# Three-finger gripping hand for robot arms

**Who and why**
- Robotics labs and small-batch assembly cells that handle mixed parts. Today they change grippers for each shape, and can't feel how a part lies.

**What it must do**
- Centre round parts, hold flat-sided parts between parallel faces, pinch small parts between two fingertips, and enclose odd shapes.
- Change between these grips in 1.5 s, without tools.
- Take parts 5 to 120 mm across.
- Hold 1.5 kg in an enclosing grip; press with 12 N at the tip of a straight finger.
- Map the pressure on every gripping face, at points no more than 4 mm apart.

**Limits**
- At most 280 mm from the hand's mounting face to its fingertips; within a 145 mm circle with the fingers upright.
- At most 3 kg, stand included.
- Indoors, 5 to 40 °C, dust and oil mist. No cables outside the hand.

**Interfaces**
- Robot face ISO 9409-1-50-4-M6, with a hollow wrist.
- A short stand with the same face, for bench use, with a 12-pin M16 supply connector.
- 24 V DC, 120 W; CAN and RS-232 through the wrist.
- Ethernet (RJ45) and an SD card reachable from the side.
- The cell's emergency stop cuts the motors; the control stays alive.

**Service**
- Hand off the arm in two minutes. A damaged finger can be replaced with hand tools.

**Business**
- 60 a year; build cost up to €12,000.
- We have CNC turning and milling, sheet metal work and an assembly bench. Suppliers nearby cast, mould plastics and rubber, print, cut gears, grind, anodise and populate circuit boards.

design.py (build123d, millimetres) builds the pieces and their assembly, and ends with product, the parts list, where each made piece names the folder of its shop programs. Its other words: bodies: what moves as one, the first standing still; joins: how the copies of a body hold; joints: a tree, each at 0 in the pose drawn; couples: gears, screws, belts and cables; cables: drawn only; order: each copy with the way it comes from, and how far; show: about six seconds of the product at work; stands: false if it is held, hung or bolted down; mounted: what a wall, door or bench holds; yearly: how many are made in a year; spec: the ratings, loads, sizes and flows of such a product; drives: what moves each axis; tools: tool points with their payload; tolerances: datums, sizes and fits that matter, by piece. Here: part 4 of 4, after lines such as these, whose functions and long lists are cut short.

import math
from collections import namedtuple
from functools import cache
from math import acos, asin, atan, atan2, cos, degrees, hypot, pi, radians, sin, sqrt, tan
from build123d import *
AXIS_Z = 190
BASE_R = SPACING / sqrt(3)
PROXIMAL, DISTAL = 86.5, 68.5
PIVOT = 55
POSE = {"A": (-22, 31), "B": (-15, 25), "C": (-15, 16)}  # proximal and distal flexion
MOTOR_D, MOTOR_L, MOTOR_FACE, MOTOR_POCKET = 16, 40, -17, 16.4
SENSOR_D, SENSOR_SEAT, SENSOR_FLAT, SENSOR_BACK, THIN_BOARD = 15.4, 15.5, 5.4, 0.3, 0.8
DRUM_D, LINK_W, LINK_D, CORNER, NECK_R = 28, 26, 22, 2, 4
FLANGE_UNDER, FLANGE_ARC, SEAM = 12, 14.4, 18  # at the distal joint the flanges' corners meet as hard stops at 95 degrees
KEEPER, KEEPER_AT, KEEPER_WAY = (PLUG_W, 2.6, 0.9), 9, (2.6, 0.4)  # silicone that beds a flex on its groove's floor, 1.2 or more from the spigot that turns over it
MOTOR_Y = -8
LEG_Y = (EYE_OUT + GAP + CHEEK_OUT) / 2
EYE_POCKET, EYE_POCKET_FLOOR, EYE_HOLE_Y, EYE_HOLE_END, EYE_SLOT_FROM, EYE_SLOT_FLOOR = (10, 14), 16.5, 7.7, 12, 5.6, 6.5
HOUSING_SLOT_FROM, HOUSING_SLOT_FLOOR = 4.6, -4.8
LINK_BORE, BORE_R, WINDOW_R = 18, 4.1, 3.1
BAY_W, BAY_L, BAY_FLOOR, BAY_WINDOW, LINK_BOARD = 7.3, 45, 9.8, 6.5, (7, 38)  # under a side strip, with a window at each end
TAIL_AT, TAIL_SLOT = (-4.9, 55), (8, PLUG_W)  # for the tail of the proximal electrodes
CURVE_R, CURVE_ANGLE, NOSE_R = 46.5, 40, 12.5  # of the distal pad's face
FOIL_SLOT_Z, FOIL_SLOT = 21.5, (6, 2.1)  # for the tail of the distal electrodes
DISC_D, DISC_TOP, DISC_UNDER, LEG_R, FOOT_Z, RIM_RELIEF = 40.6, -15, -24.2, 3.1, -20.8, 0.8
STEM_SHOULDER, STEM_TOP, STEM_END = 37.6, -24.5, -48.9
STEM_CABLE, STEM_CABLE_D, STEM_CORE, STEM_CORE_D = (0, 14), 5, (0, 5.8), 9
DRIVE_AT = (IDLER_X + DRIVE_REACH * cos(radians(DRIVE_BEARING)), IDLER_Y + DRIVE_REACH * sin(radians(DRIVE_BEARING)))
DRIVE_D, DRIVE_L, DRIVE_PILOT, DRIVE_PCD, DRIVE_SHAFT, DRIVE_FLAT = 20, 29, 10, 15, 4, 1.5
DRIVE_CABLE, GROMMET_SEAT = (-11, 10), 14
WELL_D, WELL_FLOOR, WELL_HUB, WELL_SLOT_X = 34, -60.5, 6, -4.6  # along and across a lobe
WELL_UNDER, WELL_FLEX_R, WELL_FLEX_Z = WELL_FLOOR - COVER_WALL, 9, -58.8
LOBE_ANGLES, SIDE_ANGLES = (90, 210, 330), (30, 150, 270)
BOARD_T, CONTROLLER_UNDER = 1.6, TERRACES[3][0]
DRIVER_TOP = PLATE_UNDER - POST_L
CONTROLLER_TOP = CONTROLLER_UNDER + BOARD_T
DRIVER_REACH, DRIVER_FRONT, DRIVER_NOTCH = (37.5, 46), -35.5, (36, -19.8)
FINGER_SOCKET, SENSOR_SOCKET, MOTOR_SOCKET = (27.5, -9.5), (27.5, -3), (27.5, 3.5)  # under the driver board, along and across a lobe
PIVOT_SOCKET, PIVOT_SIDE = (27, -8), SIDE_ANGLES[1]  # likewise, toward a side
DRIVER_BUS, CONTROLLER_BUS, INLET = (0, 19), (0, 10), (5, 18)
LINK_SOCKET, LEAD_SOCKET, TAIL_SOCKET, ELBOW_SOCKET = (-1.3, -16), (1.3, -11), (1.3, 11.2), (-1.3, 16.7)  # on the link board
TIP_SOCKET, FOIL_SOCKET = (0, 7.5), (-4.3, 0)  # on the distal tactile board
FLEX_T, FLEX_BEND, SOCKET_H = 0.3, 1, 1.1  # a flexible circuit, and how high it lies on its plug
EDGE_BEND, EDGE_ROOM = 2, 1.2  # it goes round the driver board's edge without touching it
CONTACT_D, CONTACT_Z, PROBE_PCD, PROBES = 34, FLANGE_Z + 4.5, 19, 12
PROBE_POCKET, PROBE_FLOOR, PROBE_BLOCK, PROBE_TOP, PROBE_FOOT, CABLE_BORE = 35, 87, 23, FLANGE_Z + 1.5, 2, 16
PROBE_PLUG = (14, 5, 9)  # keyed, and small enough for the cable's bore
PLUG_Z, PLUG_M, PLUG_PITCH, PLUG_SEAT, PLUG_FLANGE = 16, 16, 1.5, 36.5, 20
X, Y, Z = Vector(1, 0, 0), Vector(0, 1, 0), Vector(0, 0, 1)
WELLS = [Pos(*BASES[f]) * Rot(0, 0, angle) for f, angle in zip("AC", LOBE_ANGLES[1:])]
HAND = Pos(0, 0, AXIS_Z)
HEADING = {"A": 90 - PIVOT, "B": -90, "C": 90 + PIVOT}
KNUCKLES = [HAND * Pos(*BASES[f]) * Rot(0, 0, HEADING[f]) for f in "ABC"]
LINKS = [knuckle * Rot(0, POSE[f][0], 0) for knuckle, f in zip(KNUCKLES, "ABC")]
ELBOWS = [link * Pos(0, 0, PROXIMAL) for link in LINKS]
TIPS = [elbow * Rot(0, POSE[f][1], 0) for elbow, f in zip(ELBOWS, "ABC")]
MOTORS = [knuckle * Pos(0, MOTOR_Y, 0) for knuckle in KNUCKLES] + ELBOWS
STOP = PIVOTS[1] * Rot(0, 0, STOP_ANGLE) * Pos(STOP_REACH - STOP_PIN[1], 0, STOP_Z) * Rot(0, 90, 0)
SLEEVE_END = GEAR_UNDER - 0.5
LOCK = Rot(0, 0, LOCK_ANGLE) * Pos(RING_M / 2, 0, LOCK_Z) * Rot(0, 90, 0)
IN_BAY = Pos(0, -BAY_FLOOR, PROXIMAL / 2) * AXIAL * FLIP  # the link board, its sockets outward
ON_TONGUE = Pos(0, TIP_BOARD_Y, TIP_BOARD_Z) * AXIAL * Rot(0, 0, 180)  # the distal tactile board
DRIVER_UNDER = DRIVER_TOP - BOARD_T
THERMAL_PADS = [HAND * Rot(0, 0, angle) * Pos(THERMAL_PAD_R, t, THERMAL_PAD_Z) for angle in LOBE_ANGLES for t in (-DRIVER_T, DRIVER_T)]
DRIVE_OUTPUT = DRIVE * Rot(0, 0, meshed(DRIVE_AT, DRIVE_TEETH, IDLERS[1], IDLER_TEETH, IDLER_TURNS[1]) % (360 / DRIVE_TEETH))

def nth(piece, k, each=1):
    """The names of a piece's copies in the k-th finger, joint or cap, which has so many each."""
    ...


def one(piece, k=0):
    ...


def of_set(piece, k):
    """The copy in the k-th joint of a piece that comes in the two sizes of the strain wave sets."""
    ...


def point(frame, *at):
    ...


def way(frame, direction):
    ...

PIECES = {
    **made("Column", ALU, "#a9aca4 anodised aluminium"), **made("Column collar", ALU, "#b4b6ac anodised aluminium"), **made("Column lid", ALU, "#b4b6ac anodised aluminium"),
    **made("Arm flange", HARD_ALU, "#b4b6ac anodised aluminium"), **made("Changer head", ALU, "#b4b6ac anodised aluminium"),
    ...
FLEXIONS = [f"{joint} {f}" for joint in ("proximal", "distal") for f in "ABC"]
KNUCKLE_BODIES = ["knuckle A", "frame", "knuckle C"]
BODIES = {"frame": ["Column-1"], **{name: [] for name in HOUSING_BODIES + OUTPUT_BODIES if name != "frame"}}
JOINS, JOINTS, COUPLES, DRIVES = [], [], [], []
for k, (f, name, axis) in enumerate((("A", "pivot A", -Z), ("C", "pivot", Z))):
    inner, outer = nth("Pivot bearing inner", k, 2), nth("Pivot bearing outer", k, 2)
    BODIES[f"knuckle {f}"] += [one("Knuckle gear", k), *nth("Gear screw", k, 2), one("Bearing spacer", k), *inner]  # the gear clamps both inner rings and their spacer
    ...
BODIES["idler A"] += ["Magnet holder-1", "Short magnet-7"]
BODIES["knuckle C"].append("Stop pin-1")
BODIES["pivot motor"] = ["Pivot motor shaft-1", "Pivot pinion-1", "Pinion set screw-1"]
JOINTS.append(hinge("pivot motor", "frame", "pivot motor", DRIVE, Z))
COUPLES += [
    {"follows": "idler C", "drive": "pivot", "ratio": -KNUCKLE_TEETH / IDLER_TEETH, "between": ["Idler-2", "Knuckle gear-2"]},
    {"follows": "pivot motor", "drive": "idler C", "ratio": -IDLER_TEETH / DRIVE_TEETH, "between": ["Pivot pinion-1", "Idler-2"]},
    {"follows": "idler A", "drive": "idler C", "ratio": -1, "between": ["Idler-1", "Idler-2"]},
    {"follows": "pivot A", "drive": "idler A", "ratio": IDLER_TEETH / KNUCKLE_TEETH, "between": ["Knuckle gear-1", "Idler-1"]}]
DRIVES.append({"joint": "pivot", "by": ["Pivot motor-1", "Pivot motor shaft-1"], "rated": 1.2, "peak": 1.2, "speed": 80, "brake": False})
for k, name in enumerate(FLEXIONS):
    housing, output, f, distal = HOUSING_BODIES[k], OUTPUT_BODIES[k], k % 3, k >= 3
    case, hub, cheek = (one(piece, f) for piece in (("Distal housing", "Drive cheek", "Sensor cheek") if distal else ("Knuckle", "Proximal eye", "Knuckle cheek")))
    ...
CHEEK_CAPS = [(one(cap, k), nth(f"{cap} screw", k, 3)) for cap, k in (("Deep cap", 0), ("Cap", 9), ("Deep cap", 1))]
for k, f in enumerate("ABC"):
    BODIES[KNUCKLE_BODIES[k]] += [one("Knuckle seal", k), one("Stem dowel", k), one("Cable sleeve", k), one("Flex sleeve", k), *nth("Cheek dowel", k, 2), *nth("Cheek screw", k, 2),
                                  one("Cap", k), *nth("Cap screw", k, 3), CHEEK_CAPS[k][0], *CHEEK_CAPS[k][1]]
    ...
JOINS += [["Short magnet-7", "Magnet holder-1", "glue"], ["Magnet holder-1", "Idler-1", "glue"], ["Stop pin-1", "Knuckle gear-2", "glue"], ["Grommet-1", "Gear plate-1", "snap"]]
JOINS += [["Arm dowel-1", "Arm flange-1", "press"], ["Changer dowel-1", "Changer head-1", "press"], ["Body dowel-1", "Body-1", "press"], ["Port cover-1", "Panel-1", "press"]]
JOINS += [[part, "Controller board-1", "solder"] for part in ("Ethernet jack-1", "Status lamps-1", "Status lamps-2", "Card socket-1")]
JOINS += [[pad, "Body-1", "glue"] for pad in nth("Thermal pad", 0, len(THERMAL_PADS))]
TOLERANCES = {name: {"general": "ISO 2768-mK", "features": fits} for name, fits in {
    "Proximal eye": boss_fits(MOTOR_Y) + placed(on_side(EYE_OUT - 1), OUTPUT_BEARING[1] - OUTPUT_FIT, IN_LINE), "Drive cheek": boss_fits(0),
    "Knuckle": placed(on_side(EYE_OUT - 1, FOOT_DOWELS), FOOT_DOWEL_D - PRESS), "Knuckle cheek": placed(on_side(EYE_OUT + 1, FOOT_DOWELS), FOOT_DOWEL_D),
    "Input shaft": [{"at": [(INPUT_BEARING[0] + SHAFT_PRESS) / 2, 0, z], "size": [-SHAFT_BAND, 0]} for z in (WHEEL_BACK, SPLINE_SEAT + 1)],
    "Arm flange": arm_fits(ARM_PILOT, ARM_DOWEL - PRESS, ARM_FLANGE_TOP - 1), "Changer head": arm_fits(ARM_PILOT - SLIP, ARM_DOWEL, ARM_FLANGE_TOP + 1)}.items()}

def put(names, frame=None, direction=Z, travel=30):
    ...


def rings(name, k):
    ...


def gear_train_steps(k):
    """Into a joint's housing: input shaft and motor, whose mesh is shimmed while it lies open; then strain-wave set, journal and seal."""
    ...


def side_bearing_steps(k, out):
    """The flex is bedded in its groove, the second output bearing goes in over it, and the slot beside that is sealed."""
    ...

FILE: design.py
def finger_groups(k):
    f, knuckle, link, tip, d = "ABC"[k], KNUCKLES[k], LINKS[k], TIPS[k], k + 3
    groups = []
    for n, hub in ((k, "Proximal eye"), (d, "Drive cheek")):
        groups += [{"group": f"{FLEXIONS[n]} hub", "steps": [put(one(hub, k)), put([of_set(f"Output bearing {ring}", n) for ring in ("outer", "inner")], MOTORS[n], -Y, 20)]},
                   {"group": f"{FLEXIONS[n]} shaft", "steps": [put(one("Input shaft", n)), *[put(one(piece, n), MOTORS[n], -Y, 10) for piece in ("Bevel wheel", "Wheel shim")]]},
                   {"group": f"{FLEXIONS[n]} set", "steps": [put([of_set(piece, n) for piece in ("Circular spline", "Flexspline", "Wave generator")]), put(nth("Flexspline dowel", n, 2), MOTORS[n], Y, 10)]},
                   {"group": f"{FLEXIONS[n]} motor", "steps": [put([one("Motor stator", n), one("Motor rotor", n)]), *[put(one(piece, n), MOTORS[n], Z, 15) for piece in ("Bevel pinion", "Motor shim")]]}]
    groups += [
        {"group": f"sensor cheek {f}", "steps": [put(one("Sensor cheek", k)), put(one("Distal tactile board", k), tip, Y), put(nth("Tactile board screw", k, 2), tip, Y)]},
        {"group": f"fingertip {f}", "steps": [put(one("Fingertip", k)), *[put(one(piece, k), tip, X) for piece in ("Tactile foil", "Distal sensing film", "Distal pad")]]},
        {"group": f"padded link {f}", "steps": [put(one("Link", k)), *[put(one(piece, k), link, X) for piece in ("Proximal tactile board", "Proximal sensing film", "Proximal pad")]]},
        {"group": f"knuckle cheek {f}", "steps": [put(one("Knuckle cheek", k)), put(one("Flex sleeve", k), knuckle, -Z, 15)]}]
    groups.append({"group": f"distal joint {f}", "steps": [
        put(one("Distal housing", k)), put(one("Flex grommet", d), link, -Z, 15), *gear_train_steps(d), put(one("Short magnet", d), tip, -Y), *side_bearing_steps(d, -Y),
        put(f"@distal {f} hub", tip, Y), put(nth("Flexspline screw", d, 4), tip, Y), put(f"@sensor cheek {f}", tip, -Y), put(one("Angle board", d), tip, -Y),
        put(f"@fingertip {f}", tip, Z), put(nth("Link screw", d, 4)[:2], tip, -Y), put(nth("Link screw", d, 4)[2:], tip, Y),  # the foil's tail is plugged in first
        put(one("Cap", k + 3), tip, -Y), put(nth("Cap screw", k + 3, 3), tip, -Y), put(one("Cap", k + 6), tip, Y), put(nth("Cap screw", k + 6, 3), tip, Y)]})
    groups.append({"group": f"finger {f}", "steps": [
        put(one("Knuckle", k)), put(one("Stem dowel", k), knuckle, -Z), put(nth("Cheek dowel", k, 2), knuckle, Y), put(one("Cable sleeve", k), knuckle, -Z), put(one("Knuckle seal", k), knuckle, -Z),
        *gear_train_steps(k), put(f"@proximal {f} hub", link, Y), put(nth("Flexspline screw", k, 4), link, Y),
        put(one("Magnet carrier", k), link, Y), put(one("Short magnet", k), link, Y), put(one("Flex grommet", k), link, Z, 15), *side_bearing_steps(k, Y),
        put(f"@knuckle cheek {f}", link, Y), put(nth("Cheek screw", k, 2), link, Y), put(one("Angle board", k), link, Y),
        put(CHEEK_CAPS[k][0], link, Y), put(CHEEK_CAPS[k][1], link, Y), put(one("Cap", k), link, -Y), put(nth("Cap screw", k, 3), link, -Y),
        put(f"@padded link {f}", link, Z), put(nth("Link screw", k, 4)[:2], link, -Y), put(nth("Link screw", k, 4)[2:], link, Y),
        put(f"@distal joint {f}", link, Z, 50), put(nth("Housing screw", k, 4)[:2], link, -Y), put(nth("Housing screw", k, 4)[2:], link, Y),
        put(one("Link board", k), link, -Y),  # the four plugs hang out of the windows, and are pressed on from outside
        put(one("Side strip", 2 * k), link, -Y), put(one("Side strip", 2 * k + 1), link, Y)]})
    return groups


ORDER = [
    *[group for k in range(3) for group in finger_groups(k)],
    {"group": "gear plate", "steps": [
        put("Gear plate-1"), put(nth("Idler bush", 0, 2), HAND, -Z), put("Idler-1", HAND, -Z), put("Idler-2", HAND, -Z), put(nth("Idler clip", 0, 2), HAND, -Y, 10),
        put("Magnet holder-1", HAND, -Z), put("Short magnet-7", HAND, -Z), put("Grommet-1", HAND, Z),
        put(["Pivot motor-1", "Pivot motor shaft-1"], HAND, Z), put(nth("Pivot motor screw", 0, 4), HAND, -Z), put("Pivot pinion-1", HAND, -Z), put("Pinion set screw-1", DRIVE_OUTPUT, X, 10),
        put(nth("Pivot shim", 0, 2), HAND, Z, 10)]},  # picked by how the lower outer rings stand to the palm's face; grease holds them in their recesses
    {"group": "controller", "steps": [
        put("Controller board-1"), put(["Ethernet jack-1", "Ethernet jack insert-1"], HAND, Z), put(nth("Status lamps", 0, 2), HAND, Z), put("Card socket-1", HAND, -Z)]},
    {"group": "body", "steps": [
        put("Body-1"), put("Body dowel-1", HAND, -Z), {"put": ["@controller"], "path": [[0, 0, 0.3], [0, 3, 0], [0, 0, 50]]},  # with its supply lead and flat cable plugged in
        put(nth("Controller screw", 0, 4), HAND, Z, 40), put("Panel-1", HAND, -Y), put(nth("Panel screw", 0, 2), HAND, -Y), put("Port cover-1", HAND, -Y), put(nth("Thermal pad", 0, len(THERMAL_PADS)), HAND, Z)]},
    {"group": "gear cover", "steps": [put("Gear cover-1"), put(nth("Clamp insert", 0, 4), HAND, -Z, 10)]},
    *[{"group": f"clamp {f}", "steps": [put(one("Flex clamp", k)), put(one("Clamp pad", k), HAND, Z, 10)]} for k, f in enumerate("AC")],
    {"group": "stop gear", "steps": [put("Knuckle gear-2"), put("Stop pin-1", STOP, Z, 10)]},
    {"group": "hand", "steps": [
        put("Palm-1"), put(nth("Plate dowel", 0, 2), HAND, -Z),
        put(rings("Pivot bearing", 0) + rings("Pivot bearing", 2), HAND, -Z), put(nth("Bearing spacer", 0, 2), HAND, -Z),
        put(rings("Pivot bearing", 1) + rings("Pivot bearing", 3), HAND, -Z),  # each until its inner ring meets the spacer
        put("@gear plate", HAND, -Z, 40), put(nth("Plate screw", 0, 3), HAND, -Z), put(nth("Standoff", 0, 3), HAND, -Z),
        *[put(f"@finger {f}", HAND, Z, 50) for f in "BAC"], put(nth("Thumb screw", 0, 2), HAND, -Z),
        put("Knuckle gear-1", HAND, -Z), put("@stop gear", HAND, -Z), put(nth("Gear screw", 0, 4), HAND, -Z),
        put("@gear cover", HAND, -Z), put(nth("Cover screw", 0, 3), HAND, -Z),  # the flexes' plugs go through the slots in its wells
        put("@clamp A", HAND, -Z), put("@clamp C", HAND, -Z), put(nth("Clamp screw", 0, 4), HAND, -Z),
        put("Driver board-1", HAND, -Z), put(nth("Driver screw", 0, 3), HAND, -Z),  # all its sockets now face the open side
        put("@body", HAND, -Z, 50), put(nth("Body screw", 0, 3), HAND, -Z, 50),
        put("Hand flange-1", HAND, -Z), put(nth("Hand flange screw", 0, 3), HAND, -Z), put("Contact board-1", HAND, -Z), put(nth("Contact board screw", 0, 2), HAND, -Z)]},
    {"group": "changer", "steps": [put("Changer head-1"), put("Changer dowel-1", HAND), put("Coupling ring-1", HAND, -Z)]},
    put("Column-1"), put("Supply socket-1", HAND, Y), put("Column collar-1", HAND), put("Column lid-1", HAND), put(nth("Lid screw", 0, 12), HAND),
    put("Arm flange-1", HAND), put(nth("Arm flange screw", 0, 4), HAND), put("Arm dowel-1", HAND), put("@changer", HAND), put(nth("Changer screw", 0, 4), HAND),
    put("Probe block-1", HAND), put(nth("Probe screw", 0, 2), HAND),  # the socket's lead is drawn up and plugged in first
    put("@hand", HAND),  # the hand comes straight down and the ring turns onto it
    put(["Ring set screw-1", "Ring set screw tip-1"], LOCK, Z, 10),
]


# ---------------------------------------------------------------- cables
def run(body, frame, corners, radius=FLEX_BEND):
    """A cable's points along straight runs with round bends."""
    corners = [Vector(corner) for corner in corners]
    ways = [(b - a).normalized() for a, b in zip(corners, corners[1:])]
    spots = [(corners[0], ways[0])]
    for corner, before, after in zip(corners[1:], ways, ways[1:]):
        back = radius * tan(radians(before.get_angle(after)) / 2)
        spots += [(corner - before * back, before), (corner + after * back, after)]
    return [[body, point(frame, *at), way(frame, toward)] for at, toward in [*spots, (corners[-1], ways[-1])]]


def coil(bodies, frame, start, end):
    """A slack spiral round a joint's axis between two (radius, y, angle from Z); it passes from one body to the other half way."""
    steps = round(abs(end[2] - start[2]) / 45)
    spots = [[a + (b - a) * k / steps for a, b in zip(start, end)] for k in range(steps + 1)]
    onward = X * (1 if end[2] > start[2] else -1)
    return [[bodies[2 * k > steps], point(frame * Rot(0, angle, 0), 0, y, r), way(frame * Rot(0, angle, 0), onward)] for k, (r, y, angle) in enumerate(spots)]


def flex(*runs):
    return {"d": FLEX_T, "finish": "#b87333 plastic", "through": [spot for points in runs for spot in points]}


def to_driver(frame, socket, edge):
    """Round an edge of the driver board, which lies so far along X, to a socket under it."""
    (r, t), under = socket, DRIVER_UNDER - SOCKET_H
    return run("frame", frame, [(edge, t, DRIVER_TOP + 1), (edge, t, under), (r, t, under)])


def finger_cables(k):
    f, knuckle, link, elbow, tip = "ABC"[k], KNUCKLES[k], LINKS[k], ELBOWS[k], TIPS[k]
    base, middle, end, lobe = KNUCKLE_BODIES[k], f"link {f}", f"tip {f}", HAND * Rot(0, 0, LOBE_ANGLES[(1, 0, 2)[k]])
    in_eye, in_housing = EYE_SLOT_FLOOR + KEEPER_WAY[1] / 2, HOUSING_SLOT_FLOOR - KEEPER_WAY[1] / 2
    plugged, window = THIN_BOARD + SOCKET_H, (LINK_BOARD[1] + BAY_L) / 4
    low, high, wall = PROXIMAL / 2 - window, PROXIMAL / 2 + window, -(LINK_BORE + MOTOR_D) / 4
    (tip_x, tip_y, tip_z), (foil_x, foil_y, foil_z) = [point(ON_TONGUE, *socket, plugged) for socket in (TIP_SOCKET, FOIL_SOCKET)]

    def to_bay(socket, z):
        """Out through the window at z, to a socket on the link board."""
        x, y, at = point(IN_BAY, *socket, plugged)
        return [(x, wall, z), (x, y, z), (x, y, at)]

    def to_board(socket, layer, y):
        """From under the knuckle, at y, to the driver board. The thumb's flexes lie still; the others wind round their well's hub, and leave it in a stack through the clamp."""
        (r, t), z, under, apart = socket, WELL_UNDER - (layer + 0.5) * FLEX_T, DRIVER_UNDER - SOCKET_H, layer * FLEX_T
        edge, low = DRIVER_REACH[1] + EDGE_ROOM + 2 * FLEX_T - apart - BASE_R, under - 2 * FLEX_T + apart
        round_edge = [(edge, 0, z), (edge, 0, low), (2, 0, low), (r + 5 - BASE_R, t, low), (r - BASE_R, t, under)]  # in a stack, between the thermal pads
        if f == "B":
            return run("frame", lobe * Pos(BASE_R, 0), [(0, -y, WELL_FLEX_Z), (0, -y, z), *round_edge], EDGE_BEND)
        well = HAND * WELLS[k // 2]
        start, rim, x = HEADING[f] - LOBE_ANGLES[1 + k // 2] + (160 if y > 0 else 340), WELL_FLEX_R + apart, WELL_SLOT_X - apart
        return [*coil((base, "frame"), well * Rot(90, 0, 0), (abs(y) + apart, WELL_FLEX_Z, start), (rim, WELL_FLEX_Z, -360 * (y > 0))),
                *run("frame", well, [(-1, -rim, WELL_FLEX_Z), (x, -rim, WELL_FLEX_Z), (x, -EDGE_BEND, WELL_FLEX_Z)], EDGE_BEND),
                *run("frame", well, [(x, -1.5, WELL_FLEX_Z), (x, 0, WELL_FLEX_Z), (x, 0, z), (WELL_HUB / 2, 0, z)])[1:],
                *run("frame", well, [(WELL_HUB / 2, 0, z), *round_edge], EDGE_BEND)[1:]]

    def down(x, start):
        """Through the knuckle's leg and the sleeve in its stem."""
        return run(base, knuckle, [*start, (x, LEG_Y, FOOT_Z), (x, STEM_CABLE[1], STEM_TOP - 5), (x, STEM_CABLE[1], SLEEVE_END - 0.5)])

    return [
        flex(run(end, tip, [(tip_x, tip_y, tip_z), (tip_x, tip_y, 40), (0, -8.8, 40), (0, -8.8, 18.5), (0, -10.9, 15), (0, -10.9, 12.6), (0, -12.4, 11), (0, -12.4, 5), (0, -11.7, 3)])),
        flex(run(end, tip, [(0, -11.7, 3.6), (0, -12.5, 5), (0, -12.5, 6.5), (0, -10.4, 6.5)], 0.9)[:-1] + run(end, tip, [(0, -11.2, 6.5), (0, -9.2, 6.5), (1.2, -9.2, 6.3)])[1:3],
             coil((end, middle), elbow, (6.3, -9, POSE[f][1] + 45), (5, -7, COIL_END)),
             run(middle, elbow, [(1.6, -6.3, -4.9), (0, in_housing, -6.3), (0, in_housing, -12.4), (0, wall, -12.4), (0, wall, -SEAM)]),
             run(middle, link, [(ELBOW_SOCKET[0], wall, high + 1.5), *to_bay(ELBOW_SOCKET, high)])),
        flex(run(middle, link, [(LEAD_SOCKET[0], -4, PROXIMAL + MOTOR_FACE - MOTOR_L), (LEAD_SOCKET[0], -4, low), *to_bay(LEAD_SOCKET, low)[1:]])),
        flex(run(middle, link, [*to_bay(LINK_SOCKET, low)[::-1], (0, EYE_HOLE_Y, low), (0, EYE_HOLE_Y, 12.8), (0, in_eye, 11.4), (0, in_eye, 7.2), (0, 8.5, 5.9), (1.6, 8.8, 4.8)]),
             coil((middle, base), knuckle, (4.7, 9.6, POSE[f][0] + 60), (6.3, 11.6, COIL_END)),
             down(0.3, [(2.4, 11.9, -5.8), (0.3, 11.9, -6.3), (0.3, LEG_Y, -6.3)]), to_board(FINGER_SOCKET, 2, STEM_CABLE[1])),
        flex(down(-0.3, [(-0.3, LEG_Y - 0.9, -2), (-0.3, LEG_Y, -4.5)]), to_board(SENSOR_SOCKET, 1, STEM_CABLE[1])),
        flex(run(base, knuckle, [(0, MOTOR_Y, MOTOR_FACE - MOTOR_L), (0, MOTOR_Y, MOTOR_FACE - MOTOR_L - 0.5)]), to_board(MOTOR_SOCKET, 0, MOTOR_Y)),
        flex(run(middle, link, [(LINK_D / 2 - FLEX_T, TAIL_AT[0], TAIL_AT[1] - 1.5), (LINK_D / 2 - FLEX_T, *TAIL_AT), (7.3, -5.5, 56.5), (5.2, -7.4, 58), (TAIL_SOCKET[0], wall, 60), *to_bay(TAIL_SOCKET, high)])),
        flex(run(end, tip, [(LINK_D / 2, 0, FOIL_SLOT_Z), (foil_x, 2, FOIL_SLOT_Z), (2, 3, 46), (2, foil_y, 46), (foil_x, foil_y, 36), (foil_x, foil_y, foil_z)], 2))]


# Rails: the supply socket brings 24 V for the motors (the controller caps their total at 3.6 A; the cell's emergency stop cuts this feed) and 24 V for the logic (0.2 A), with CAN and RS-232.
#   They run through the column's lead, its plug, the spring probes, the contact board and its leads to the controller board: a fuse (5 A, 1 A) and a suppressor diode for each feed,
#   5 V 1 A from a step-down converter, 3.3 V 0.5 A from a regulator, and a divider that tells the controller when the stop has cut the motor feed.
# A 16-way flat cable takes both feeds and SPI to the driver board, which has a 3.3 V converter for itself and the sensors, and a three-phase bridge (8 A peak) for each of the seven motors.
#   It is folded aside, and long enough to be latched with the body held clear of the palm.
# A flex is soldered to the angle boards and the proximal electrodes, and its bare end passes the sensor cheek's holes; elsewhere it ends in a two-row plug, where a phase (0.7 A) has two contacts of 0.5 A.
# Proximal motors and the pivot motor: a flex each (three phases, three Hall signals, 3.3 V, ground) to their sockets under the driver board.
# Distal motors: the same flex to the link board, and on from there in the finger's flex, which also carries the finger's I2C bus.
#   In both the middle leaf is ground, between the phases' leaf and the signals'. Each Hall line has a 2k2 pull-up and a filter of 2k2 and 1 nF on the driver board.
# Sensors: a 22-way tail joins the proximal electrodes to the scanner on the link board, and another the fingertip's foil to the scanner on the distal tactile board.
#   Both scanners and both angle boards of a finger hang on its bus; the pivot's angle sensor sits on the driver board under the first idler. There are no brakes or fans.
# In a joint the flex is three loose leaves of 0.1, each with one layer of rolled copper in its middle; over 2.25 turns a whole stroke strains the copper by 0.07 %.
# Under a pivot the flexes are set by heat into spirals that stand on edge, which open and close in their well through the 90 degrees; the clamp keeps that motion from the plugs.
COIL_END, BUS_FOLD = 855, (-33, 1.5)
BUS_TOP, BUS_UNDER, INLET_Z = DRIVER_UNDER - 1.2, CONTROLLER_TOP + 1.2, CONTROLLER_UNDER - 2.9
TO_SIDE = HAND * Rot(0, 0, PIVOT_SIDE)
CABLES = [
    *[cable for k in range(3) for cable in finger_cables(k)],
    flex(run("frame", HAND, [(DRIVE_AT[0] - DRIVE_D / 2, DRIVE_AT[1], -23), (*DRIVE_CABLE, -23), (*DRIVE_CABLE, -55)], 3),
         run("frame", TO_SIDE, [(20, PIVOT_SOCKET[1], -60), (34, PIVOT_SOCKET[1], -60)]), to_driver(TO_SIDE, PIVOT_SOCKET, DRIVER_REACH[0] + 1)),
    {**flex(run("frame", HAND, [(*DRIVER_BUS, BUS_TOP), (0, BUS_FOLD[1], BUS_TOP), (*BUS_FOLD, BUS_TOP), (*BUS_FOLD, BUS_UNDER), (0, BUS_FOLD[1], BUS_UNDER), (*CONTROLLER_BUS, BUS_UNDER)], 1.4)), "finish": "white plastic"},
    {"d": 3, "finish": "black rubber", "through": run("frame", HAND, [(0, 0, CONTACT_Z + BOARD_T + 3 - AXIS_Z), (0, 0, INLET_Z), (-18.1, 0, INLET_Z), (-18.1, INLET[1] + 0.1, INLET_Z), (INLET[0], INLET[1] + 0.1, INLET_Z)], 9)},
    {"d": 5, "finish": "black rubber",  # with slack to lift the probe block out and unplug it
     "through": run("frame", Pos(), [(0, 0, PROBE_FLOOR - PROBE_PLUG[2]), (0, 0, 50), (0, -19, 41.5), (0, -19, PLUG_Z), (0, PLUG_SEAT - 10, PLUG_Z)], 15.3)},
]


def posture(pivot, proximal, distal, thumb=None):
    """Joint values for a grip, from angles that count from the straight finger."""
    angles = {f: thumb if thumb and f == "B" else (proximal, distal) for f in "ABC"}
    return {"pivot": pivot - PIVOT, **{f"{joint} {f}": angles[f][n] - POSE[f][n] for n, joint in enumerate(("proximal", "distal")) for f in "ABC"}}


product = {
    "name": "Three-finger servo-electric gripping hand",
    "yearly": 60,
    "pieces": PIECES,
    "bodies": BODIES,
    "joins": JOINS,
    "joints": JOINTS,
    "couples": COUPLES,
    "drives": DRIVES,
    "tolerances": TOLERANCES,
    "tools": [{"on": one("Fingertip", k), "at": point(TIPS[k], LINK_D / 2, 0, DISTAL - NOSE_R), "payload_kg": 0.5} for k in range(3)],
    "cables": CABLES,
    "order": ORDER,
    "show": [
        {"move": posture(60, -55, 30), "seconds": 0.9},  # open wide
        {"move": posture(60, -18, 50), "seconds": 0.9},  # centred grip on a ball
        {"move": posture(0, -40, 40), "seconds": 1},
        {"move": posture(0, 4, -4), "seconds": 0.8},  # parallel grip
        {"move": posture(0, -30, 15), "seconds": 0.6},
        {"move": posture(90, -30, 15, thumb=(-60, -20)), "seconds": 1.1},
        {"move": posture(90, 4, 10, thumb=(-60, -20)), "seconds": 0.7},  # two-finger pinch
        {"move": {name: 0 for name in ["pivot", *FLEXIONS]}, "seconds": 0.8}],
    "stands": False,
    "mounted": ["Column-1"],
    "spec": {"grams": 1950 + 520, "volts": 24, "watts": 120, "mates": [["Arm flange-1", "PCD 50"]]},
}
